Our switch customers want a 10G long-reach SFP+ transceiver: one 10 Gb/s lane in and out, 1310 nm, 10 km of single-mode fibre. Technicians swap these live from the aisle, often by feel between neighbouring ports. They need to release it with a finger, under 10 N and without tools, and then have something to pull it out by. Blue at the front has to show that it's single-mode.

The standards fix the fits. The part inside the cage is 13.55 x 8.55 mm and 47.5 long from stop to rear; the cage is 14 x 8.95 inside. The latch post must fit within 2.65 x 2.6, stand 0.40 to 0.75 proud underneath, and lock 2.45 to 2.65 behind the stop. The card edge is 9.2 wide and 1.0 thick, its lower face 2.25 above the module's underside, its end 3.2 inside the rear. The last 10.4 of the underside stays open, at least 11.9 wide, for the host's connector. Two LC ports sit 6.25 apart. Nothing may stand more than 2.10 above the caged part, or more than 10 in front of the stop when it's closed up. It must hold against a 90 N pull, go in with 18 N at most and come out with 12.5 N at most. It must earth to the cage on all four sides near the mouth. Supply is 3.3 V, 1.5 W at most, with the case anywhere from -40 to 85 °C. Keep it under 20 g.

We expect 300,000 a year. It's a mid-priced product: cost counts, but a failed link costs us more than a cent saved. We're an optical module maker with hand benches and small presses for assembly. There's no milling capacity to spare for housings, and nobody on the line should have to adjust a latch.

# The design

**What the cage leaves me**

I measure x rearwards from the cage stop, y from the middle and z up from the underside. Nearly every outside face is fixed, so the work is in what fits between them. The gap to the cage is 0.225 mm at each side and 0.2 mm above and below. Three load cases matter: 90 N on the latch post, 12.5 N on whatever the technician pulls, and the heat of 1.5 W at an 85 °C case.

**A casting with a thin sleeve**

The ports, the barrel seats and the latch bearings must keep their places relative to each other, so I want them in one rigid piece. The first choice is how to close the box round it. Two cast halves would work, but a 0.6 mm cast wall for the floor and sides behind the ports (about 1,100 mm²) weighs 1,100 x 0.6 x 0.0066 = 4.4 g. The same area in 0.15 mm steel weighs 1.3 g. Those 3 g would take the module to the 20 g limit, and I'd still need a separate set of earthing springs.

So the body is one casting: nose, ports, roof and bearings. A sleeve of 0.15 mm stainless spring strip wraps it and carries its own springs: six fingers on top, three on each side, four underneath, and two long arched springs on top. The finger crests rise about 0.25 to 0.5 mm, which bridges the 0.2 mm gap on every side. Fingers beside the stiff folded corners rise least, or they would press hardest.

The body is zinc. At 300,000 a year an aluminium die would wear out several times over, and zinc fills the 0.6 mm wall over the port's key slot. It also needs no milling, only drilling and tapping. Slides core the ports from the front. With an ordinary 1 degree of draft each port wall would move 0.23 mm over its 13.25 mm length, and the plug would rattle. I allow 0.2 degrees there, so the bore goes from 4.74 to 4.64 mm.

**Holding 90 N and letting go with a finger**

The simplest latch is a flexing strip with the post pressed into it. A strip 0.4 mm thick and 8 mm long, lifted 0.65 mm, sees 3 x 190,000 x 0.4 x 0.65 / (2 x 8²) = 1,160 MPa at every release. That is near the limit of hard strip, and the same strip must carry the 90 N. I separate the two jobs: a stiff zinc rocker takes the pull and a 0.1 mm leaf spring returns it.

The rocker turns on a 1 mm stainless pin at z -0.35. The post's face runs from z 0 to -0.65, so a pull at mid-height passes 0.025 mm from the pin's axis and hardly turns the rocker. The weakest section is the tail, 3 mm wide and 1.15 thick. Its middle lies 0.9 mm above the load, so bending gives 90 x 0.9 / 0.66 = 122 MPa and tension adds 26. Zinc yields at around 220. The pin is in double shear at 90 / (2 x 0.785) = 57 MPa.

For release I could fit a push button, but it would have to find room among the ports, and the technician would still need a handle. A wire bail does both. It folds up round the nose, with its grip on top. Its lower bar has a cam loop with 1.1 mm of throw, against a grip 9.5 mm from the axis. Swinging it down through 95 degrees turns the rocker about 12.5 degrees and draws the post 0.2 mm inside the underside. The cam ends about 7 degrees past dead centre, against the body's ribs, so the bail stays down while the technician pulls.

The wire is 0.9 mm hard stainless. Each leg bows 3.6 mm off the line of pull, and stands 4.7 mm to the side of it if the pull sits at the wire's ends in the grip. Together that is 5.9 mm, so the leg sees 6.25 x 5.9 / 0.072 = about 510 MPa, still low for hard spring wire. It hooks into two cast claws that open to the rear. A pull seats it in their closed ends, and wings on the rocker shut them from behind. No bearing needs closing or adjusting on the line.

The grip is blue TPU moulded over the wire's ends. At 2 mm across it covers the wire by 0.55 mm. It has to squeeze over the lugs on the nose, and that keeps the bail up.

**Light, heat and the board**

The transmitter and receiver are bought barrels with flex tails. Each has a neck that drops into a slot in the ports' back wall, and a 4 mm collar behind it. One zinc clamp with one M1.6 screw draws both collars into the body's saddles. Glue would need fixtures and curing time on hand benches, and would make a failed barrel scrap the body.

The driver chip gives off 0.45 W. A silicone pad squeezed to 0.6 mm carries it to a pedestal under the roof: 0.45 x 0.0006 / (3 x 15.8e-6) = 5.7 K across the pad. A second pad sits on the laser's can.

The board is 1 mm FR4, still to be laid out in four layers, with the fast pairs over a ground plane. It is 12 mm wide and narrows to the 9.2 mm card edge between two posts of the body. Two M1.6 screws hold it. Signal ground must stay clear of them, and the barrels have insulated receptacles.

**Putting it together**

The body lies on its roof. The leaf spring goes over a cast peg, which is riveted. The half-open bail hooks into its claws, the rocker follows, and the pin is pressed through. Next come the pads, then the board with both barrels soldered on, the clamp and the screws. The sleeve slides on from the rear, and two tabs are pushed in ahead of the body's posts. Each post's face stands nearly square to its tab, so a 0.15 mm tab is loaded end-on and not bent. The label goes on last.

**Check against the brief**

- Caged part 13.55 x 8.55 x 47.5: met but for the first 0.55 mm, where the casting is up to 13.6 wide and 8.65 high and must be drawn smaller.
- Latch post: size met as drawn, at 2.6 wide, 2.4 long and 0.65 high. It locks at 2.6, or about 2.63 with the pin's play taken up, against a limit of 2.65. Casting and drilling can use up that margin, and the width has little or none, so both are to be tested. Before the die is cut, the post's face must move to about 2.53, and its width shrink.
- Card edge, and open underside: met. The edge is 9.2 x 1.0, 2.25 up and 3.2 inside the rear. The opening is 10.4 long and about 13.2 wide.
- LC ports 6.25 apart: met.
- Height above the caged part: 2.05 of 2.10 as drawn, but the wire's 0.05 mm of play in its claws can use up the rest, and the moulded grip has to hold its diameter; to be tested. The grip must shrink to 1.9 and sit 0.05 lower, which gives 1.95.
- Length in front of the stop: met at 8.1 of 10 with the bail up.
- 90 N pull: about 150 MPa in the tail on paper; to be tested. A tongue that bears only on the post's tip would add an opening moment. The tail's sharp corners need a radius, and that moment a sum against spring and friction.
- Release under 10 N: to be tested. The spring's share is small; the grip's click over the lugs sets the force. That squeeze, about 0.3 mm, is still to be worked out.
- Insertion 18 N and extraction 12.5 N: to be tested. At 5 N of spring force a side, friction at 0.3 would be 6 N, plus the connector and, going in, the latch's ramp. But fingers this short are stiff: held firmly at their roots they would press several times harder, about 20 N at each flank. The flanks alone would drag 12 N, so extraction would be missed. The fingers must be longer or lower unless the sleeve's front edge is shown to give enough.
- Earthing on four sides: laid out, but the contact force is to be tested. A firmly held side finger pushed in 0.2 mm would see 3 x 190,000 x 0.15 x 0.2 / (2 x 1.85²) = 2,500 MPa and take a set, which longer fingers must cure.
- 1.5 W at 3.3 V: I expect about 1 W, 0.7 of it in the driver and the two barrels. The receive amplifier and the controller aren't drawn; to be tested.
- -40 to 85 °C and 10 km: to be tested. The link budget and the chip's temperature must be calculated first. The driver's pin order must be checked against its data sheet before boards are ordered.
- Under 20 g: met at an estimated 17 g.
- Blue at the front, no tools to release, no milling, no latch adjustment: met.
- Live swapping: not shown; the board still needs ground-first contacts and an inrush limiter.
- Cost: not costed.

One consequence to accept: the grip swings across the ports, so the fibre must be unplugged before the module can be released.

design.py (build123d, millimetres) builds the pieces and their assembly, and ends with product, the parts list, where each made piece names the folder of its shop programs. Its other words: bodies: what moves as one, the first standing still; joins: how the copies of a body hold; joints: a tree, each at 0 in the pose drawn; holds_by: the pair that keeps a setting, or hand, or load; flexible: thin and springy; stops: copies that meet at the end of a range; followers: pushed along until they touch; springs: their two ends; order: each copy with the way it comes from, and how far; show: about six seconds of the product at work; stands: false if it is held, hung or bolted down; mounted: what a wall, door or bench holds; set: formed after fitting; part_of: the larger machine; yearly: how many are made in a year; spec: the ratings, loads, sizes and flows of such a product; turn: leaves its place by turning; tools: tool points with their payload.

FILE: design.py
"""10 Gb/s long-reach SFP+ optical transceiver.

Housing and latch share one origin: x = 0 at the stop against the cage, +x toward the card edge,
y = 0 in the middle, z = 0 at the underside of the cover.
"""
from math import cos, dist, radians, sin, tan

from build123d import *


# Caged section, to SFF-8432
LENGTH, WIDTH, HEIGHT = 47.5, 13.55, 8.55
OPENING_X = 37.1  # the underside is open from here on
LATCH_X, LATCH_L, LATCH_W, LATCH_H = 2.6, 2.4, 2.6, 0.65  # latch post
PLAY, CLEAR = 0.05, 0.2  # a side of a guide, and between pieces that pass
DRAFT, PORT_DRAFT = 1, 0.2

# Cover
SHEET, BEND_R = 0.15, 0.6  # hard spring strip needs a rounder corner
SIDE = WIDTH / 2
SLOT = 0.35
TAB_R, WINDOW_R, STEP_R, NOTCH_R = 0.2, 0.3, 0.4, 0.5  # corners of the punches
FINGER_ROOT, FINGER_KNEE, FINGER_CREST, FINGER_TIP, FINGER_DROP = 2.9, 2.5, 1.05, 0.45, 0.2
FLOOR_ROOT, FLOOR_CREST, FLOOR_TIP = 3.6, 1.4, 0.75  # the floor's fingers are longer and softer
TOP_RISES, SIDE_RISES, FLOOR_RISES = (0.6, 0.5, 0.4), (0.4, 0.5, 0.4), (0.4, 0.3)  # lowest beside the stiff corners
FINGER_R, FINGER_TIP_R = 1.2, 0.4
TOP_PITCH, SIDE_PITCH, SIDE_FINGER_Z = 2, 2.15, 1.3
FLOOR_PITCH, LAND_Y = 1.5, 3  # flat lands beside the latch post hold the cage's tongue down
ARCH = [(10.1, 0), (9.3, 0), (6.1, 0.54), (4.7, 0.25)]  # long grounding springs
ARCH_R, ARCH_Y, ARCH_W, ARCH_FRONT = 3, 2.45, 1.75, 4.1
SEAM, VEE_X, RELIEF_X, RELIEF_Y, LIP_X = 0.1, 10.7, 14.9, 5.9, 16.2  # the top flaps meet, then part in a V
LIP_Y, LIP_Z = 5.1, 7.55
TOP_CORNER_X, LOW_CORNER_X = 1.6, 0.6
WINDOW_X, WINDOW_Z, WINDOW_L, WINDOW_H = 19.1, 5.05, 2.4, 1.9
GUIDE_W, GUIDE_Y, GUIDE_Z = 1.5, 5.7, 5.3  # tab that runs under the body's rail
LOCK = [(33.4, 0), (33.7, 0), (35.05, -0.65)]  # tab that is pushed in before the body's post once the cover is home
LOCK_Z, LOCK_W, LOCK_SLOT, LOCK_END = 1.6, 1.1, 0.45, 35.45  # the tab's end is punched free, not sheared
LOCK_L = dist(*LOCK[:2]) + dist(*LOCK[1:])
SKIRT_X, SKIRT_Z, STEP_X, STEP_Z, HEEL_X, HEEL_Z = 36.3, 0.8, 45.5, 3.4, 47.3, 5.3  # stepped rear of the sides
FLOOR_Y, NOTCH_X, NOTCH_Y = 5.9, 5.3, 1.8  # the notch clears the rocker's tail at both ends of its side play

# Nose
NOSE_X, SHOULDER_X, NOSE_W, NOSE_LOW, NOSE_TOP = -7, -0.3, 13.6, 0.75, 8.65
SCOOP_R, LUG_END, LUG_FRONT, LUG_TOP = 1.7, -4.5, 8.75, 9.05
BEVEL_L, BEVEL_H, BEVEL_Y = 0.7, 1.75, 5.6
RAMP_X, NECK_Y, NECK_TOP = 0.35, 6.3, 8.1
COLLAR_X = FLOOR_ROOT  # the cover lies free up to here, and gives with its fingers
ARROW_X, ARROW_L, ARROW_W, ARROW_DEPTH, CORNER = -0.3, 1.2, 1.1, 0.2, 0.85
HOOK_Y, HOOK_LIP_X, HOOK_LOW = 4.2, -1.65, -1.45
HOOK_SEAT, HOOK_BORE = (-1.35, -0.1), 1.6
HOOK_HEEL_X, HOOK_STOP_Z = -0.45, -0.4  # the heels end in upright faces: the stop against the cage, to SFF-8432
BUMP_X, BUMP_R, BUMP_Y = -3.8, 0.5, 5.9
CLAW_Y, CLAW_W, CLAW_END = 4.2, 1.15, -4.7  # the bail's bearings, cast open to the rear
CLAW = [(-6.8, NOSE_LOW), (-6.8, -0.3), (-6, -0.9), (CLAW_END, -1.05), (CLAW_END, NOSE_LOW)]
RIB_W = 1  # ribs that carry the rocker's pin and stop the bail's cam

# LC duplex receptacle, to IEC 61754-20
PORT, PORT_PITCH, AXIS_Z = 4.69, 6.25, 4.3
CATCH_X, CATCH_Z, LATCH_WINDOW_X, LEVER_W = -3.6, 7.75, -1.35, 3.1
KEY_W, KEY_TOP, EAR_W = 2.7, 7.5, 4.6
STUB_X, PORT_END = CATCH_X + 9.9, CATCH_X + 9.25
FERRULE_D, SLEEVE_D, SLEEVE_X = 1.25, 2.9, STUB_X - 4.05

# Inside of the body
WALL_X, WALL_T, NECK_D, FLANGE_D = PORT_END + 0.6, 0.8, 3, 4  # cradle wall, barrel neck and flange
WELL_X, SADDLE_END = 1.9, 11.5  # opening for the barrels, and end of the saddles that they are clamped in
CHANNEL_Y, CHANNEL_TOP, POCKET_X = 2.2, 1.25, -4.9  # seat and room of the latch spring
ROOF_TOP, ROOF_LOW, ROOT_R, GROOVE_W, GROOVE_LOW = 7.9, 6.8, 0.3, 0.8, 7.45  # underside and grooves
RIM_W, RIM_TOP = 0.8, 8.2  # rim behind the label
END_WALL, END_LOW, LEAD = 1, 5.7, 0.3  # the rear end passes over the host's connector, with a lead-in
POST_X, POST_END, POST_LOW, POST_TOP, POST_CHAMFER = 35, 36.85, 0.6, 4.2, 0.4
SEAT_L, SEAT_W, SEAT_Y, RAIL_CHAMFER = 2.4, 1.6, 4.8, 0.35
SCREW_XS, SCREW_D, SCREW_L, SCREW_HOLE, BOSS_D = (22, 35.2), 1.6, 5, 1.8, 3.2
PEG_X, PEG_D, PEG_HEAD_D, PEG_HEAD_H = -5.9, 1.2, 1.5, 0.4
FLOOR = SHEET + PLAY
INNER = SIDE - SHEET - PLAY / 2
RAIL_Y, RAIL_TOP, RAIL_LOW = LIP_Y + SHEET + PLAY, HEIGHT - SHEET - PLAY, GUIDE_Z + PLAY

# Bail and grip
WIRE, WIRE_R = 0.9, 1  # hard-drawn wire, of a temper that wraps round itself
BAIL_X, BAIL_Z, BAIL_Y, BAIL_SWING = -4.9, 0.17, 6.2, 95
LEG_X, LEG_TOP = NOSE_X - WIRE / 2 - CLEAR, 8.9
GRIP_X, GRIP_Z, GRIP_D, GRIP_L = -3.9, 9.6, 2, 10.4  # the grip stays inside the nose's envelope of SFF-8432
WIRE_END_Y, CAM, CAM_ANGLE, CAM_Y, JOURNAL_Y = 1.5, 1.1, 15, 2.7, 4  # wire ends in the grip, and the cam loop
STOP_X = BAIL_X - CAM * cos(radians(CAM_ANGLE + BAIL_SWING)) + WIRE / 2  # the open cam lies here, past dead centre

# Rocker and its spring
PIVOT_X, PIVOT_Z = -1.25, -0.35  # level with the post, so that a pull doesn't open the latch
PIN_D, PIN_L, PIN_CHAMFER, KNURL_D = 1, 11, 0.1, 1.06
ROCKER_SWING, ROCKER_LIMIT = 12.5, 14  # as the cam turns it, and until its tail meets the body
PADDLE_X, PADDLE_TOP, PADDLE_EDGE = -6.4, -0.6, 0.6
WING_X, WING_END, WING_Y = -4.4, -3.3, 5.3  # wings shut the claws behind the bail, and rest on the nose
HUB_X, HUB_R = -3.9, PIVOT_Z - HOOK_LOW
TAIL_W, TAIL_T, TAIL_END, TAIL_LEAD = 3, 1.15, LATCH_X + LATCH_L, 0.15
POCKET_TOP = PIVOT_Z + (LATCH_X - PIVOT_X) * sin(radians(ROCKER_LIMIT)) + (TAIL_T - PIVOT_Z) * cos(radians(ROCKER_LIMIT))  # under the plugs
LEAF_T, LEAF_W, LEAF_R, LEAF_FREE = 0.1, 4.1, 0.5, 6
LEAF_Z = CHANNEL_TOP - LEAF_T / 2
LEAF = [(-6.95, LEAF_Z), (-4.7, LEAF_Z), (-3.7, 1.55), (1, TAIL_T + LEAF_T / 2), (1.5, TAIL_T + 0.14)]

# Card edge, to SFF-8431, and what sits on the board
CARD_Z, CARD_T, CARD_W, CARD_END, CARD_BEVEL = 2.25, 1, 9.2, LENGTH - 3.2, 0.3
BOARD_X, BOARD_W, BOARD_R = 17.3, 12, 0.5
BOARD_TOP = CARD_Z + CARD_T
CHIP_X, CHIP_Y, CHIP, CHIP_H = 29.2, 2.6, 4, 0.9
PAD, PAD_R, PAD_T, PAD_FITTED = 4, 0.5, 0.75, 0.6
CAN_X, CAN_D, LASER_PAD_X, LASER_PAD_W = 12.1, 3.8, 13.6, 3  # the laser's TO-38 can and its pad
HEADER_X, FLEX_T, FLEX_W, FLEX_R = 15.3, 0.1, 4.2, 1
FLEX = [(HEADER_X + FLEX_T / 2, 2.6), (HEADER_X + FLEX_T / 2, 6.4), (17.35, 6.4), (17.9, BOARD_TOP + FLEX_T / 2), (20.2, BOARD_TOP + FLEX_T / 2)]
CLAMP_Y, CLAMP_LOW, CLAMP_TOP, CLAMP_SEAT, CLAMP_SCREW_L = 5.6, 0.25, 3.4, 2.2, 6
CLAMP_X = WALL_X + WALL_T + PLAY
CLAMP_SCREW_X = (CLAMP_X + SADDLE_END) / 2
LABEL_X, LABEL_L, LABEL_W, LABEL_T, LABEL_R = 31.5, 30.2, 8.8, 0.1, 0.5

PORTS = (PORT_PITCH / 2, -PORT_PITCH / 2)  # transmit, receive
LOW = (Align.MIN, Align.MIN)
TAPPED = [(CLAMP_SCREW_X, RAIL_LOW, RAIL_TOP)] + [(x, BOARD_TOP, ROOF_TOP) for x in SCREW_XS]  # x, from z, to z


def strip(line, thickness, radius):
    """Side view of a bent strip, from its middle line and inside radius."""
    with BuildSketch() as side:
        with BuildLine():
            FilletPolyline(*line, radius=radius + thickness / 2)
        trace(line_width=thickness)
    return side.sketch


def between(a0, a1, b0, b1, radius=0):
    """A rectangle given by its limits."""
    with BuildSketch() as area:
        with Locations((a0, b0)):
            Rectangle(a1 - a0, b1 - b0, align=LOW)
        if radius:
            fillet(area.vertices(), radius)
    return area.sketch


def tongue(line, width, radius, tip_radius=0):
    """A spring of the cover, rising to +z from the sheet's middle plane."""
    with BuildPart() as spring:
        with BuildSketch(Plane.XZ):
            add(strip(line, SHEET, radius))
        extrude(amount=width / 2, both=True)
        if tip_radius:
            with BuildSketch():
                add(between(line[-1][0] - PLAY, LENGTH, -width / 2, width / 2, tip_radius))
            extrude(amount=HEIGHT, both=True, mode=Mode.INTERSECT)
    return spring.part


def finger_lines(rises, root=FINGER_ROOT, crest=FINGER_CREST, tip=FINGER_TIP):
    """Middle lines (x, rise) of a row of fingers."""
    return [[(root, 0), (FINGER_KNEE, 0), (crest, rise), (tip, rise - FINGER_DROP)] for rise in rises]


TOP_FINGERS, SIDE_FINGERS = finger_lines(TOP_RISES), finger_lines(SIDE_RISES)
FLOOR_FINGERS = finger_lines(FLOOR_RISES, FLOOR_ROOT, FLOOR_CREST, FLOOR_TIP)


def finger_room(first, pitch, lines):
    """Room for a row of fingers, with the round ends of their slots."""
    slot_end = lines[0][0][0] - SLOT / 2
    with BuildSketch() as room:
        add(between(0, slot_end, first - SLOT / 2, first + len(lines) * pitch + SLOT / 2))
        with Locations(*[(slot_end, first + i * pitch) for i in range(len(lines) + 1)]):
            Circle(SLOT / 2)
    return room.sketch


def port_room():
    """Room for one LC plug, to IEC 61754-20: frame, key and the latch's ears."""
    mouth = PORT + (WALL_X - NOSE_X) * tan(radians(PORT_DRAFT))
    with BuildPart() as room:
        with BuildSketch(Plane.YZ.offset(NOSE_X)):
            with Locations((0, AXIS_Z)):
                RectangleRounded(mouth, mouth, 0.3)
            add(between(-KEY_W / 2, KEY_W / 2, AXIS_Z, KEY_TOP))
        extrude(amount=WALL_X - NOSE_X, taper=PORT_DRAFT)
        with BuildSketch(Plane.YZ.offset(NOSE_X)):
            add(between(-EAR_W / 2, EAR_W / 2, AXIS_Z, CATCH_Z))
        extrude(amount=LATCH_WINDOW_X - NOSE_X, taper=PORT_DRAFT)
    return room.part

def make_casting():
    """The body before it is drilled, tapped and riveted."""
    port_top, wall_end = AXIS_Z + PORT / 2, WALL_X + WALL_T
    with BuildPart() as body:
        # Nose, with scooped front and the lugs that the grip clicks over
        with BuildSketch(Plane.YZ.offset(NOSE_X)) as nose:
            add(between(-NOSE_W / 2, NOSE_W / 2, NOSE_LOW, NOSE_TOP))
            fillet(nose.vertices().group_by(Axis.Y)[-1], 0.4)
        extrude(amount=SHOULDER_X - NOSE_X)
        with BuildSketch(Plane.XZ) as lugs:
            Polygon((NOSE_X + SCOOP_R, CATCH_Z), (LUG_END, CATCH_Z), (LUG_END, LUG_TOP), (NOSE_X + SCOOP_R, LUG_FRONT), align=None)
            fillet(lugs.vertices().sort_by(Axis.Y)[-2:], 0.2)
        extrude(amount=NOSE_W / 2, both=True)
        with BuildSketch(Plane.XZ):
            with Locations((NOSE_X, port_top + SCOOP_R)):
                Circle(SCOOP_R)
                Rectangle(2 * SCOOP_R, SCOOP_R, align=(Align.CENTER, Align.MIN))
        extrude(amount=NOSE_W, both=True, mode=Mode.SUBTRACT)

        # Ramp and neck under the fingers, and the collar that carries the cover
        with BuildSketch(Plane.YZ.offset(SHOULDER_X)):
            add(between(-INNER, INNER, NOSE_LOW, NECK_TOP))
        with BuildSketch(Plane.YZ.offset(RAMP_X)):
            add(between(-NECK_Y, NECK_Y, NOSE_LOW, NECK_TOP))
        loft()
        extrude(body.faces().sort_by(Axis.X)[-1], amount=COLLAR_X - RAMP_X)
        with BuildSketch(Plane.YZ.offset(COLLAR_X)) as collar:
            add(between(-INNER, INNER, FLOOR, RAIL_TOP))
            chamfer(collar.vertices(), RAIL_CHAMFER)
        extrude(amount=wall_end - COLLAR_X)
        with BuildSketch(Plane.XZ):
            Polygon((wall_end - RAIL_LOW * tan(radians(DRAFT)), 0), (wall_end, 0), (wall_end, RAIL_LOW), align=None)
        extrude(amount=WIDTH, both=True, mode=Mode.SUBTRACT)

        # Roof, with a rail and a groove each side for the cover's lips
        with BuildSketch(Plane.YZ.offset(wall_end)) as roof:
            add(between(RAIL_Y, INNER, RAIL_LOW, RAIL_TOP))
            chamfer(roof.vertices().sort_by(Axis((0, 0), (1, 1)))[1:], RAIL_CHAMFER)
            add(between(0, RAIL_Y, ROOF_LOW, ROOF_TOP))
            add(between(RAIL_Y - GROOVE_W, RAIL_Y, GROOVE_LOW, ROOF_TOP), mode=Mode.SUBTRACT)
        extrude(amount=LENGTH - wall_end)
        with BuildSketch(Plane.XY.offset(RAIL_LOW)):
            add(between(LENGTH - END_WALL, LENGTH, 0, RAIL_Y))
        extrude(amount=ROOF_LOW - RAIL_LOW)
        with BuildSketch(Plane.XY.offset(ROOF_TOP)):
            add(between(LENGTH - RIM_W, LENGTH, 0, RAIL_Y - GROOVE_W))
        extrude(amount=RIM_TOP - ROOF_TOP)

        # Lead-ins for the cover and the host's connector
        with BuildSketch(Plane.XZ):
            Polygon((OPENING_X, RAIL_LOW), (LENGTH, RAIL_LOW), (LENGTH, END_LOW + LEAD), (LENGTH - LEAD, END_LOW), (OPENING_X + END_WALL, END_LOW), align=None)
        extrude(amount=WIDTH, both=True, mode=Mode.SUBTRACT)
        with BuildSketch():
            Polygon((LENGTH - END_WALL, INNER), (LENGTH, INNER - LEAD), (LENGTH, INNER), align=None)
        extrude(amount=HEIGHT, mode=Mode.SUBTRACT)

        # Saddle for the barrel; its top carries the cover's flaps
        with BuildSketch(Plane.XZ):
            Polygon((wall_end, RAIL_LOW), (SADDLE_END, RAIL_LOW), (SADDLE_END, GROOVE_LOW), (VEE_X - LEAD, RAIL_TOP), (wall_end, RAIL_TOP), align=None)
        extrude(amount=-RAIL_Y - RAIL_CHAMFER)
        with BuildSketch(Plane.YZ.offset(wall_end)):
            with Locations((PORTS[0], AXIS_Z)):
                Circle(FLANGE_D / 2)
        extrude(amount=SADDLE_END - wall_end, mode=Mode.SUBTRACT)

        # Seat for the board, wall across it, and the post that stands on the cover's floor and takes its tab
        with BuildSketch(Plane.XY.offset(ROOF_LOW)):
            with Locations((OPENING_X - SEAT_L / 2, SEAT_Y)):
                Rectangle(SEAT_L, SEAT_W)
        extrude(amount=BOARD_TOP - ROOF_LOW, taper=DRAFT)
        with BuildSketch(Plane.XY.offset(ROOF_LOW)):
            add(between(OPENING_X - END_WALL, OPENING_X, -SEAT_Y, SEAT_Y))
        extrude(amount=BOARD_TOP + CLEAR - ROOF_LOW, taper=DRAFT)
        with BuildSketch(Plane.XY.offset(POST_TOP)) as post:
            inside = CARD_W / 2 + PLAY
            Polygon((POST_X, inside), (POST_END, inside), (POST_END, INNER), (POST_X + POST_CHAMFER, INNER), (POST_X, INNER - 2 * POST_CHAMFER), align=None)
            chamfer([post.vertices().sort_by(Axis((0, 0), (1, 1)))[i] for i in (0, -1)], POST_CHAMFER)
        extrude(amount=POST_LOW - POST_TOP, taper=DRAFT)
        extrude(body.faces(Select.LAST).sort_by(Axis.Z)[0], amount=POST_LOW - FLOOR, taper=35)

        # Corner lug, guard before the finger tips, hook and rib for the rocker's pin, and claw for the bail
        with BuildSketch(Plane.YZ.offset(SHOULDER_X)) as corner:
            add(between(SIDE - CORNER, SIDE, HEIGHT - CORNER, HEIGHT))
            fillet(corner.vertices().sort_by(Axis((0, 0), (1, 1)))[-1], 0.4)
        extrude(amount=TOP_CORNER_X - PLAY - SHOULDER_X)
        with BuildSketch(Plane.XY.offset(NECK_TOP)):
            add(between(SHOULDER_X, RAMP_X, 0, SIDE - CORNER))
        extrude(amount=NOSE_TOP - NECK_TOP)
        with BuildSketch(Plane.XZ.offset(-NOSE_W / 2)) as hook:
            ledge, low_x = SIDE_FINGER_Z - SLOT / 2, LOW_CORNER_X - PLAY
            Polygon((HOOK_LIP_X, HOOK_LOW), (HOOK_HEEL_X, HOOK_LOW), (0, HOOK_STOP_Z), (0, FLOOR), (low_x, FLOOR), (low_x, ledge), (HOOK_LIP_X, ledge), align=None)
            fillet(hook.vertices().group_by(Axis.Y)[0], 0.3)
            with Locations((HOOK_SEAT[0] - HOOK_BORE / 2, HOOK_SEAT[1])):
                SlotCenterToCenter(HOOK_BORE, HOOK_BORE, mode=Mode.SUBTRACT)
        extrude(amount=NOSE_W / 2 - HOOK_Y)
        with BuildSketch(Plane.XZ.offset(-CHANNEL_Y)) as rib:
            add(between(STOP_X, PIVOT_X + HUB_R, HOOK_LOW, NOSE_LOW))
            fillet(rib.vertices().sort_by(Axis((0, 0), (1, -1)))[-1], HUB_R)
        extrude(amount=-RIB_W)
        with BuildSketch(Plane.XZ.offset(-NOSE_W / 2)):
            with Locations((BUMP_X, NOSE_LOW)):
                Circle(BUMP_R)
        extrude(amount=NOSE_W / 2 - BUMP_Y)
        with BuildSketch(Plane.XZ.offset(-CLAW_Y)):
            Polygon(*CLAW, align=None)
            with Locations((BAIL_X + WIRE / 2, BAIL_Z)):
                SlotCenterToCenter(WIRE, WIRE + 2 * PLAY, mode=Mode.SUBTRACT)
        extrude(amount=-CLAW_W)
        with BuildSketch(Plane.XZ.offset(-NOSE_W / 2)):
            Polygon((NOSE_X, NOSE_LOW), (NOSE_X + BEVEL_L, NOSE_LOW), (NOSE_X, NOSE_LOW + BEVEL_H), align=None)
        extrude(amount=NOSE_W / 2 - BEVEL_Y, mode=Mode.SUBTRACT)

        # LC port, latch window and lever slot
        with Locations((0, PORTS[0])):
            add(port_room(), mode=Mode.SUBTRACT)
        with BuildSketch(Plane.XY.offset(KEY_TOP)):
            add(between(CATCH_X, LATCH_WINDOW_X, PORTS[0] - EAR_W / 2, PORTS[0] + EAR_W / 2))
            add(between(NOSE_X, CATCH_X, PORTS[0] - LEVER_W / 2, PORTS[0] + LEVER_W / 2))
        extrude(amount=HEIGHT, mode=Mode.SUBTRACT)

        # Slot for the barrel's neck, wells for its flange and sleeve, and room for the rocker's tail and spring
        with BuildSketch(Plane.YZ.offset(WALL_X)):
            with Locations((PORTS[0], AXIS_Z)):
                Circle(NECK_D / 2 + PLAY)
                Trapezoid(NECK_D + 2 * PLAY + 2 * AXIS_Z * tan(radians(DRAFT)), AXIS_Z, 90 - DRAFT, align=(Align.CENTER, Align.MAX))
        extrude(amount=WALL_T, mode=Mode.SUBTRACT)
        with BuildSketch():
            add(between(PORT_END - CLEAR, WALL_X, PORTS[0] - FLANGE_D / 2 - 2 * PLAY, PORTS[0] + FLANGE_D / 2 + 2 * PLAY))
        extrude(amount=AXIS_Z, mode=Mode.SUBTRACT)
        with BuildSketch():
            add(between(WELL_X, WALL_X, 0, PORTS[0] + NECK_D / 2 + PLAY))
            add(between(POCKET_X, WELL_X, 0, CHANNEL_Y))
        extrude(amount=POCKET_TOP, mode=Mode.SUBTRACT)
        with BuildSketch():
            add(between(NOSE_X, POCKET_X, 0, CHANNEL_Y))
        extrude(amount=CHANNEL_TOP, mode=Mode.SUBTRACT)
        split(bisect_by=Plane.XZ, keep=Keep.BOTTOM)
        mirror(about=Plane.XZ)

        # Sunk arrows: light goes out at one port and in at the other
        with BuildSketch(Plane.XY.offset(NOSE_TOP)):
            for y, way in zip(PORTS, (90, -90)):
                with Locations((ARROW_X, y)):
                    Polygon((-ARROW_W / 2, -ARROW_L / 2), (ARROW_W / 2, -ARROW_L / 2), (0, ARROW_L / 2), align=None, rotation=way)
        extrude(amount=-ARROW_DEPTH, mode=Mode.SUBTRACT)

        # Screw bosses, pedestal over the chip, and the peg that is riveted over the spring
        with BuildSketch(Plane.XY.offset(BOARD_TOP)):
            with Locations(*[(x, 0) for x in SCREW_XS]):
                Circle(BOSS_D / 2)
        extrude(amount=ROOF_LOW - BOARD_TOP, taper=-2 * DRAFT)
        with BuildSketch(Plane.XY.offset(ROOF_LOW)):
            add(between(CHIP_X - PAD / 2 - CLEAR, CHIP_X + PAD / 2 + CLEAR, CHIP_Y - PAD / 2 - CLEAR, RAIL_Y + CLEAR, PAD_R))
        extrude(amount=BOARD_TOP + CHIP_H + PAD_FITTED - ROOF_LOW, taper=2 * DRAFT)
        with BuildSketch(Plane.XY.offset(CHANNEL_TOP)):
            with Locations((PEG_X, 0)):
                Circle(PEG_D / 2)
        extrude(amount=-LEAF_T - PEG_HEAD_H * (PEG_HEAD_D / PEG_D) ** 2)
        ceiling = body.faces().filter_by(Plane.XY).filter_by_position(Axis.Z, ROOF_LOW - PLAY, ROOF_LOW + PLAY).sort_by(Axis.X)[0]
        fillet(ceiling.edges().filter_by_position(Axis.X, HEADER_X, OPENING_X - END_WALL - PLAY).filter_by_position(Axis.Y, -RAIL_Y + PLAY, RAIL_Y - PLAY), ROOT_R)
    return body.part


def make_body(riveted=True):
    with BuildPart() as body:
        add(make_casting())
        with Locations(*[(x, 0, top) for x, _, top in TAPPED]):
            Hole(SCREW_D / 2)
        with Locations(Plane.XZ * Pos(PIVOT_X, PIVOT_Z)):
            Hole(PIN_D / 2)
        if riveted:
            with BuildSketch(Plane.XY.offset(CHANNEL_TOP - LEAF_T)) as head:
                with Locations((PEG_X, 0)):
                    Circle(PEG_HEAD_D / 2)
            extrude(amount=-CHANNEL_TOP, mode=Mode.SUBTRACT)
            extrude(head.sketch, amount=-PEG_HEAD_H)
    return body.part


def make_cover(locked=True):
    outer_r, mid = BEND_R + SHEET, SHEET / 2
    top, side = Plane.XY.offset(HEIGHT - outer_r), Plane.XZ.offset(-SIDE)
    with BuildPart() as cover:
        # One half: floor, side and top flap in front, a rail with a lip behind
        wall = [(0, mid), (SIDE - mid, mid), (SIDE - mid, HEIGHT - mid)]
        with BuildSketch(Plane.YZ.offset(LOW_CORNER_X)):
            add(strip(wall + [(SEAM / 2, HEIGHT - mid)], SHEET, BEND_R))
        extrude(amount=LIP_X - LOW_CORNER_X)
        with BuildSketch(Plane.YZ.offset(LIP_X)):
            add(strip(wall + [(LIP_Y + mid, HEIGHT - mid), (LIP_Y + mid, LIP_Z)], SHEET, BEND_R))
        extrude(amount=LENGTH - LIP_X)

        # Top: the V, and room for fingers and arched spring
        with BuildSketch(top) as vee:
            Polygon((VEE_X, 0), (LIP_X, 0), (LIP_X, RELIEF_Y), (RELIEF_X, RELIEF_Y), align=None)
            fillet(vee.vertices().group_by(Axis.Y)[-1], WINDOW_R)
            add(finger_room(0, TOP_PITCH, TOP_FINGERS))
            add(between(ARCH_FRONT, ARCH[0][0], ARCH_Y - ARCH_W / 2 - SLOT, ARCH_Y + ARCH_W / 2 + SLOT, SLOT / 2))
        extrude(amount=HEIGHT, mode=Mode.SUBTRACT)

        # Floor: notch for the rocker, room for fingers, open rear
        with BuildSketch():
            add(between(-NOTCH_X, NOTCH_X, -NOTCH_Y, NOTCH_Y, NOTCH_R))
            add(finger_room(LAND_Y, FLOOR_PITCH, FLOOR_FINGERS))
            add(between(LOCK[0][0], LOCK_END, FLOOR_Y, WIDTH))
            add(between(SKIRT_X, LENGTH, FLOOR_Y, WIDTH))
            add(between(OPENING_X, LENGTH, 0, WIDTH))
        extrude(amount=outer_r, mode=Mode.SUBTRACT)

        # Side: room for fingers, window, locking tab and stepped rear
        with BuildSketch(side):
            add(finger_room(SIDE_FINGER_Z, SIDE_PITCH, SIDE_FINGERS))
            add(between(0, TOP_CORNER_X, SIDE_FINGER_Z, HEIGHT))
            with Locations((WINDOW_X, WINDOW_Z)):
                RectangleRounded(WINDOW_L, WINDOW_H, WINDOW_R)
            add(between(LOCK[0][0], LOCK_END, -1, LOCK_Z + LOCK_W / 2 + LOCK_SLOT, TAB_R))
            with BuildSketch(mode=Mode.PRIVATE) as rear:
                Polygon((SKIRT_X, -1), (LENGTH + 1, -1), (LENGTH + 1, HEEL_Z), (HEEL_X, HEEL_Z), (HEEL_X, STEP_Z), (STEP_X, STEP_Z), (STEP_X, SKIRT_Z), (SKIRT_X, SKIRT_Z), align=None)
                fillet(rear.vertices().filter_by_position(Axis.Y, 0, STEP_Z), STEP_R)
            add(rear.sketch)
        extrude(amount=outer_r, mode=Mode.SUBTRACT)

        # Springs and tabs
        for i, line in enumerate(TOP_FINGERS):
            with Locations((0, TOP_PITCH * (i + 0.5), HEIGHT - mid)):
                add(tongue(line, TOP_PITCH - SLOT, FINGER_R, FINGER_TIP_R))
        for i, line in enumerate(FLOOR_FINGERS):
            with Locations(Location((0, LAND_Y + FLOOR_PITCH * (i + 0.5), mid), (180, 0, 0))):
                add(tongue(line, FLOOR_PITCH - SLOT, FINGER_R, FINGER_TIP_R))
        for i, line in enumerate(SIDE_FINGERS):
            with Locations(Location((0, SIDE - mid, SIDE_FINGER_Z + SIDE_PITCH * (i + 0.5)), (-90, 0, 0))):
                add(tongue(line, SIDE_PITCH - SLOT, FINGER_R, FINGER_TIP_R))
        with Locations((0, ARCH_Y, HEIGHT - mid)):
            add(tongue(ARCH, ARCH_W, ARCH_R, TAB_R))
        with Locations(Location((0, SIDE - mid, LOCK_Z), (-90, 0, 0))):
            if locked:
                add(tongue(LOCK, LOCK_W, FINGER_R))
            else:
                with Locations((LOCK[0][0] + LOCK_L / 2, 0)):
                    Box(LOCK_L, LOCK_W, SHEET)
        with BuildSketch(Plane.YZ.offset(WINDOW_X)):
            add(strip([(SIDE - mid, WINDOW_Z + WINDOW_H / 2), (SIDE - mid, GUIDE_Z - mid), (GUIDE_Y, GUIDE_Z - mid)], SHEET, BEND_R))
        extrude(amount=GUIDE_W / 2, both=True)
        mirror(about=Plane.XZ)
    return cover.part


def bail_line():
    """Corners of the wire's middle line, from one end in the grip round to the other."""
    half = [(GRIP_X, WIRE_END_Y, GRIP_Z), (GRIP_X, BAIL_Y, GRIP_Z), (LEG_X, BAIL_Y, LEG_TOP), (LEG_X, BAIL_Y, BAIL_Z),
            (BAIL_X, BAIL_Y, BAIL_Z), (BAIL_X, JOURNAL_Y, BAIL_Z), (BAIL_X - CAM * cos(radians(CAM_ANGLE)), CAM_Y, BAIL_Z - CAM * sin(radians(CAM_ANGLE)))]
    return half + [(x, -y, z) for x, y, z in reversed(half)]


def make_bail():
    with BuildPart() as bail:
        with BuildLine() as path:
            FilletPolyline(*bail_line(), radius=WIRE_R)
        with BuildSketch(Plane(bail_line()[0], z_dir=(0, 1, 0))):
            Circle(WIRE / 2)
        sweep(path=path.wire())
    return bail.part


def make_grip():
    """Moulded over both ends of the bail."""
    with BuildPart() as grip:
        with BuildSketch():
            add(between(0, GRIP_D / 2, 0, GRIP_L / 2))
            add(between(0, WIRE / 2, WIRE_END_Y, GRIP_L / 2), mode=Mode.SUBTRACT)
            mirror(about=Plane.XZ)
        revolve(axis=Axis.Y)
    return grip.part


def make_rocker_casting():
    gap, back = 2 * PLAY, PIVOT_X + HUB_R
    with BuildPart() as rocker:
        # Paddle that the bail's cam presses, notched for the body's ribs
        with BuildSketch(Plane.XZ):
            Polygon((PADDLE_X, PADDLE_TOP), (PADDLE_X, PADDLE_TOP - PADDLE_EDGE), (WING_X, HOOK_LOW), (WING_END, HOOK_LOW), (WING_END, PADDLE_TOP), align=None)
        extrude(amount=gap - CLAW_Y)
        fillet(rocker.edges().filter_by(Axis.Z).group_by(Axis.X)[0].sort_by(Axis.Y)[-1], 0.8)
        with BuildSketch():
            add(between(WING_X, 0, CHANNEL_Y - gap, CHANNEL_Y + RIB_W + gap))
        extrude(amount=HOOK_LOW, mode=Mode.SUBTRACT)
        # Wing behind the bail's claw
        with BuildSketch(Plane.XZ.offset(gap - CLAW_Y)) as wing:
            Polygon((WING_X, HOOK_LOW), (WING_END, HOOK_LOW), (WING_END, NOSE_LOW), (WING_X + CLEAR, NOSE_LOW), (WING_X, 0), align=None)
            fillet(wing.vertices().sort_by(Axis((0, 0), (1, -1)))[-1], 0.5)
        extrude(amount=CLAW_Y - gap - WING_Y)
        # Hub between the ribs
        with BuildSketch(Plane.XZ) as hub:
            Polygon((HUB_X, HOOK_LOW), (back, HOOK_LOW), (back, NOSE_LOW), (PIVOT_X - PIN_D / 2, NOSE_LOW), (HUB_X, PADDLE_TOP), align=None)
            fillet(hub.vertices().sort_by(Axis((0, 0), (1, -1)))[-1], HUB_R)
        extrude(amount=gap - CHANNEL_Y)
        # Tail; its back slopes so that it stays under the plugs when it is lifted
        with BuildSketch(Plane.XZ):
            Polygon((back, 0), (TAIL_END - 4 * TAIL_LEAD, 0), (TAIL_END, TAIL_LEAD), (TAIL_END, TAIL_T - LATCH_L * tan(radians(ROCKER_LIMIT))),
                    (LATCH_X, TAIL_T), (back - CLEAR, TAIL_T), (PIVOT_X, NOSE_LOW), align=None)
        extrude(amount=-TAIL_W / 2)
        with BuildSketch(Plane.XY.offset(TAIL_T)):
            Polygon((TAIL_END - TAIL_W / 3, TAIL_W / 2), (TAIL_END, TAIL_W / 6), (TAIL_END, TAIL_W / 2), align=None)
        extrude(amount=-TAIL_T, mode=Mode.SUBTRACT)
        # Ramped latch post of SFF-8432
        with BuildSketch(Plane.XY.offset(TAIL_LEAD)):
            Polygon((LATCH_X, 0), (TAIL_END, 0), (TAIL_END, 0.3), (LATCH_X, LATCH_W / 2), align=None)
        extrude(amount=-LATCH_H - TAIL_LEAD)
        with BuildSketch(Plane.XZ):
            Polygon((LATCH_X + LATCH_L / 3, -LATCH_H), (TAIL_END, -LATCH_H), (TAIL_END, TAIL_LEAD), align=None)
        extrude(amount=-LATCH_W, mode=Mode.SUBTRACT)
        mirror(about=Plane.XZ)
    return rocker.part


def make_latch_rocker():
    with BuildPart() as rocker:
        add(make_rocker_casting())
        with Locations(Plane.XZ * Pos(PIVOT_X, PIVOT_Z)):
            Hole((PIN_D + PLAY) / 2)
    return rocker.part

def make_latch_pin():
    """Knurled where it sits in the body's near rib."""
    with BuildPart() as pin:
        Cylinder(PIN_D / 2, PIN_L)
        chamfer(pin.edges().filter_by(GeomType.CIRCLE), PIN_CHAMFER)
        with Locations((0, 0, CHANNEL_Y + RIB_W / 2)):
            Cylinder(KNURL_D / 2, RIB_W)
    return pin.part


def make_latch_spring():
    with BuildPart() as spring:
        with BuildSketch(Plane.XZ):
            add(strip(LEAF, LEAF_T, LEAF_R))
        extrude(amount=LEAF_W / 2, both=True)
        with Locations((PEG_X, 0, CHANNEL_TOP)):
            Hole((PEG_D + PLAY) / 2)
    return spring.part


def make_optics_clamp():
    """Presses both barrels into the body's saddles; its tongues are the floor of the ports' far ends"""
    port_floor, inner, outer = AXIS_Z - PORT / 2, PORTS[0] - NECK_D / 2, PORTS[0] + NECK_D / 2
    with BuildPart() as clamp:
        # Bridge with a saddle, and a lead-in for the cover's floor
        with BuildSketch(Plane.YZ.offset(CLAMP_X)):
            add(between(0, CLAMP_Y, CLAMP_LOW, CLAMP_TOP))
            with Locations((PORTS[0], AXIS_Z)):
                Circle(FLANGE_D / 2, mode=Mode.SUBTRACT)
        extrude(amount=SADDLE_END - CLAMP_X)
        chamfer(clamp.faces().sort_by(Axis.X)[-1].edges().sort_by(Axis.Z)[0], LEAD)
        # Tongue; it shuts the slot under the barrel's neck, backs the cover's land and clears its fingers
        with BuildSketch(Plane.XY.offset(CLAMP_LOW)):
            add(between(WELL_X + PLAY, CLAMP_X, inner, outer))
        extrude(amount=port_floor - CLAMP_LOW)
        with BuildSketch(Plane.XY.offset(port_floor)):
            add(between(WALL_X + PLAY, CLAMP_X, inner, outer))
        extrude(amount=AXIS_Z - NECK_D / 2 - PLAY - port_floor)
        with BuildSketch():
            add(between(WELL_X, COLLAR_X, LAND_Y - SLOT / 2, outer))
        extrude(amount=NOSE_LOW, mode=Mode.SUBTRACT)
        mirror(about=Plane.XZ)
        with Locations(Location((CLAMP_SCREW_X, 0, CLAMP_LOW), (180, 0, 0))):
            CounterBoreHole(SCREW_HOLE / 2, BOSS_D / 2, CLAMP_SEAT - CLAMP_LOW)
    return clamp.part


def make_circuit_board():
    with BuildPart() as board:
        with BuildSketch() as outline:
            add(between(BOARD_X, POST_X - PLAY, -BOARD_W / 2, BOARD_W / 2))
            add(between(BOARD_X, CARD_END, -CARD_W / 2, CARD_W / 2))
            fillet(outline.vertices().filter_by_position(Axis.X, 0, POST_X), BOARD_R)
            with Locations(*[(x, 0) for x in SCREW_XS]):
                Circle(SCREW_HOLE / 2, mode=Mode.SUBTRACT)
        extrude(amount=CARD_T)
        chamfer(board.edges().filter_by(Axis.Y).group_by(Axis.X)[-1], CARD_BEVEL)
    return board.part


def make_barrel(can_d):
    """Optical barrel: LC sleeve, flange, neck, collar, a ceramic ring that insulates these from the can, and the can"""
    steps = [(PORT_END, SLEEVE_D), (WALL_X, FLANGE_D), (CLAMP_X, NECK_D), (SADDLE_END + CLEAR, FLANGE_D), (CAN_X, NECK_D), (HEADER_X, can_d)]
    with BuildPart() as barrel:
        with BuildSketch() as half:
            for start, (end, d) in zip([SLEEVE_X] + [s[0] for s in steps], steps):
                add(between(start, end, 0, d / 2))
            add(between(SLEEVE_X, STUB_X, 0, FERRULE_D / 2), mode=Mode.SUBTRACT)
            chamfer(half.vertices().filter_by_position(Axis.X, WALL_X - PLAY, CLAMP_X + PLAY).group_by(Axis.Y)[-1], CLEAR)
        revolve(axis=Axis.X)
        chamfer(barrel.faces().sort_by(Axis.X)[0].edges(), 0.25)
    return barrel.part


def make_transmitter():
    return make_barrel(CAN_D)


def make_receiver():
    return make_barrel(4.6)


def make_flex():
    with BuildPart() as flex:
        with BuildSketch(Plane.XZ):
            add(strip(FLEX, FLEX_T, FLEX_R))
        extrude(amount=FLEX_W / 2, both=True)
    return flex.part


def make_tile(length, width, height, radius):
    with BuildPart() as tile:
        with BuildSketch():
            RectangleRounded(length, width, radius)
        extrude(amount=height)
    return tile.part


def make_driver_chip():
    return make_tile(CHIP, CHIP, CHIP_H, 0.1)


def make_thermal_pad():
    return make_tile(PAD, PAD, PAD_T, PAD_R)


def make_laser_pad():
    return make_tile(LASER_PAD_W, LASER_PAD_W, PAD_T, PAD_R)


def make_label():
    return make_tile(LABEL_L, LABEL_W, LABEL_T, LABEL_R)


def make_screw(length):
    """ISO 4762 M1.6; its locking patch is left off"""
    with BuildPart() as screw:
        Cylinder(1.5, 1.6, align=(Align.CENTER, Align.CENTER, Align.MIN))
        Cylinder(SCREW_D / 2, length, align=(Align.CENTER, Align.CENTER, Align.MAX))
        with BuildSketch(Plane.XY.offset(1.6)):
            RegularPolygon(0.75, 6, major_radius=False)
        extrude(amount=-0.9, mode=Mode.SUBTRACT)
    return screw.part


def make_board_screw():
    return make_screw(SCREW_L)


def make_clamp_screw():
    return make_screw(CLAMP_SCREW_L)


LIFT = -HOOK_LOW


def at(x=0, y=0, z=0):
    """A point of the module, as it lies on the floor."""
    return [x, y, z + LIFT]


if __name__ == "__main__":
    flex, board_screw = make_flex(), make_board_screw()
    assembly = Compound(children=[
        Location(at()) * make_body(),  # Body-1
        Location(at()) * make_cover(),  # Cover-1
        Location(at()) * make_bail(),  # Bail-1
        Location(at(GRIP_X, 0, GRIP_Z)) * make_grip(),  # Grip-1
        Location(at()) * make_latch_rocker(),  # Latch rocker-1
        Location(at()) * make_latch_spring(),  # Latch spring-1
        Location(at(PIVOT_X, 0, PIVOT_Z), (90, 0, 0)) * make_latch_pin(),  # Latch pin-1
        Location(at()) * make_optics_clamp(),  # Optics clamp-1
        Location(at(CLAMP_SCREW_X, 0, CLAMP_SEAT), (180, 0, 0)) * make_clamp_screw(),  # Clamp screw-1
        Location(at(z=CARD_Z)) * make_circuit_board(),  # Circuit board-1
        Location(at(CHIP_X, CHIP_Y, BOARD_TOP)) * make_driver_chip(),  # Driver chip-1
        Location(at(CHIP_X, CHIP_Y, BOARD_TOP + CHIP_H)) * make_thermal_pad(),  # Thermal pad-1
        Location(at(LASER_PAD_X, PORTS[0], ROOF_LOW - PAD_T)) * make_laser_pad(),  # Laser pad-1
        Location(at(0, PORTS[0], AXIS_Z)) * make_transmitter(),  # Transmitter-1
        Location(at(0, PORTS[1], AXIS_Z)) * make_receiver(),  # Receiver-1
        Location(at(0, PORTS[0])) * flex,  # Transmitter flex-1
        Location(at(0, PORTS[1])) * flex,  # Receiver flex-1
        *[Location(at(x, 0, CARD_Z), (180, 0, 0)) * board_screw for x in SCREW_XS],  # Board screw
        Location(at(LABEL_X, 0, ROOF_TOP)) * make_label(),  # Label-1
    ])

TOSA = "LC TOSA, 10 Gb/s 1310 nm DFB laser with isolator, monitor diode, insulated receptacle and flex tail, 0.15 W"
ROSA = "LC ROSA, 10 Gb/s PIN photodiode with preamplifier, insulated receptacle and flex tail, 0.1 W"
BELOW = {"from": [0, 0, -1], "travel": 12}

product = {
    "name": "10G LR SFP+ optical transceiver",
    "yearly": 300000,
    "pieces": {
        "Body": {"folder": "body", "material": "zinc", "finish": "nickel", "set": True,
                 "threads": [{"male": False, "d": SCREW_D, "pitch": 0.35, "from": [x, 0, low], "to": [x, 0, top]} for x, low, top in TAPPED]},
        "Cover": {"folder": "cover", "material": "stainless spring steel 301", "finish": "nickel", "set": True},
        "Bail": {"folder": "bail", "material": "stainless spring steel 301", "finish": "stainless steel"},
        "Grip": {"folder": "grip", "material": "TPU", "finish": "#1c22d0 plastic"},
        "Latch rocker": {"folder": "latch_rocker", "material": "zinc", "finish": "nickel"},
        "Latch spring": {"folder": "latch_spring", "material": "stainless spring steel 301", "finish": "stainless steel", "flexible": True},
        "Latch pin": {"folder": "latch_pin", "material": "stainless steel 304", "finish": "stainless steel"},
        "Optics clamp": {"folder": "optics_clamp", "material": "zinc", "finish": "nickel"},
        "Circuit board": {"folder": "circuit_board", "material": "FR4", "finish": "green plastic"},
        "Thermal pad": {"folder": "thermal_pad", "material": "silicone", "finish": "grey rubber"},  # filled, 3 W/mK
        "Laser pad": {"folder": "laser_pad", "material": "silicone", "finish": "grey rubber"},  # filled, 3 W/mK
        "Label": {"folder": "label", "material": "PET", "finish": "white plastic"},
        "Driver chip": {"bought": "ONET1101L 11.3 Gb/s laser driver chip, QFN-24 4 x 4, 3.3 V 0.45 W", "finish": "black plastic", "grams": 0.05},
        "Transmitter": {"bought": TOSA, "material": "stainless steel 304", "finish": "stainless steel", "grams": 1.1},
        "Transmitter flex": {"bought": TOSA, "finish": "#c07a1e plastic", "grams": 0.01, "flexible": True},
        "Receiver": {"bought": ROSA, "material": "stainless steel 304", "finish": "stainless steel", "grams": 0.9},
        "Receiver flex": {"bought": ROSA, "finish": "#c07a1e plastic", "grams": 0.01, "flexible": True},
        "Board screw": {"bought": "ISO4762 M1.6x5"},
        "Clamp screw": {"bought": "ISO4762 M1.6x6"},
    },
    "bodies": {"module": ["Body-1"], "bail": ["Bail-1", "Grip-1"], "rocker": ["Latch rocker-1"]},
    "joins": [
        ["Cover-1", "Body-1", "stake"],
        ["Grip-1", "Bail-1", "overmould"],
        ["Latch pin-1", "Body-1", "press"],
        ["Body-1", "Latch spring-1", "stake"],
        ["Driver chip-1", "Circuit board-1", "solder"],
        ["Transmitter flex-1", "Circuit board-1", "solder"],
        ["Receiver flex-1", "Circuit board-1", "solder"],
        ["Thermal pad-1", "Body-1", "glue"],  # clings by its own tack
        ["Laser pad-1", "Body-1", "glue"],  # clings by its own tack
        ["Label-1", "Body-1", "glue"],
    ],
    "joints": [
        {"name": "bail", "type": "hinge", "on": "module", "moves": "bail", "at": at(BAIL_X, 0, BAIL_Z), "axis": [0, -1, 0],
         "range": [0, BAIL_SWING], "holds_by": ["Grip-1", "Body-1"]},
        {"name": "latch", "type": "hinge", "on": "module", "moves": "rocker", "at": at(PIVOT_X, 0, PIVOT_Z), "axis": [0, -1, 0], "range": [0, ROCKER_LIMIT]},
    ],
    "followers": [{"joint": "latch", "between": ["Latch rocker-1", "Bail-1"], "toward": -1}],
    "stops": [{"joint": "bail", "at": 0, "between": ["Grip-1", "Body-1"]},
              {"joint": "bail", "at": BAIL_SWING, "between": ["Bail-1", "Body-1"]},
              {"joint": "latch", "at": 0, "between": ["Latch rocker-1", "Body-1"]},
              {"joint": "latch", "at": ROCKER_LIMIT, "between": ["Latch rocker-1", "Body-1"]}],
    "springs": [{"copy": "Latch spring-1", "from": ["module", at(PEG_X, 0, LEAF_Z)], "to": ["rocker", at(LEAF[-2][0], 0, TAIL_T)]}],
    "order": [
        {"put": ["Body-1"]},
        {"put": ["Latch spring-1"], **BELOW},
        {"group": "handle", "steps": [{"put": ["Bail-1"]}, {"put": ["Grip-1"], "from": [0, 0, 1], "travel": 3}]},
        # The half-open bail is hooked into its claws from behind; the rocker's wings then shut them
        {"put": ["@handle"], "turn": {"at": at(BAIL_X, 0, BAIL_Z), "axis": [0, -1, 0], "angle": 45},
         "path": [[0.4, 0, 0], [0.3, 0, -0.3], [0, 0, -12]]},
        {"put": ["Latch rocker-1"], **BELOW},
        {"put": ["Latch pin-1"], "from": [0, -1, 0], "travel": 14},
        {"put": ["Thermal pad-1", "Laser pad-1"], **BELOW},
        {"group": "engine", "steps": [
            {"put": ["Circuit board-1"]},
            {"put": ["Driver chip-1"], "from": [0, 0, 1], "travel": 5},
            {"put": ["Transmitter-1", "Transmitter flex-1"], "from": [0, 0, 1], "travel": 8},
            {"put": ["Receiver-1", "Receiver flex-1"], "from": [0, 0, 1], "travel": 8}]},
        {"put": ["@engine"], **BELOW},
        {"put": ["Optics clamp-1"], **BELOW},
        {"put": ["Clamp screw-1"], **BELOW},
        {"put": ["Board screw-1", "Board screw-2"], **BELOW},
        {"put": ["Cover-1"], "from": [1, 0, 0], "travel": 50},
        {"put": ["Label-1"], "from": [0, 0, 1], "travel": 5},
    ],
    "show": [{"move": {"bail": BAIL_SWING}, "seconds": 2}, {"move": {"bail": BAIL_SWING}, "seconds": 1}, {"move": {"bail": 0}, "seconds": 2}],
    "stands": False, "mounted": ["Body-1", "Cover-1"], "part_of": "network switch",
    "spec": {
        "size": [55.6, 14.5, 12.05], "grams": 17, "volts": 3.3, "watts": 1,
        "mates": [["Cover-1", "SFP module"], ["Body-1", "LC adapter"]],
        "swap": {"pull": [-1, 0, 0], "grip": "Grip-1", "release": "bail", "tools": False},
        "work": [{"drive": "bail", "by": "finger", "out": "latch", "travel": ROCKER_SWING}],
        "loads": [{"on": "Latch rocker-1", "newtons": 90, "way": [1, 0, 0], "at": at(LATCH_X, 0, -LATCH_H / 2)},
                  {"on": "Grip-1", "newtons": 12.5, "way": [-1, 0, 0]}, {"joint": "bail", "newtons": 10}],
    },
}
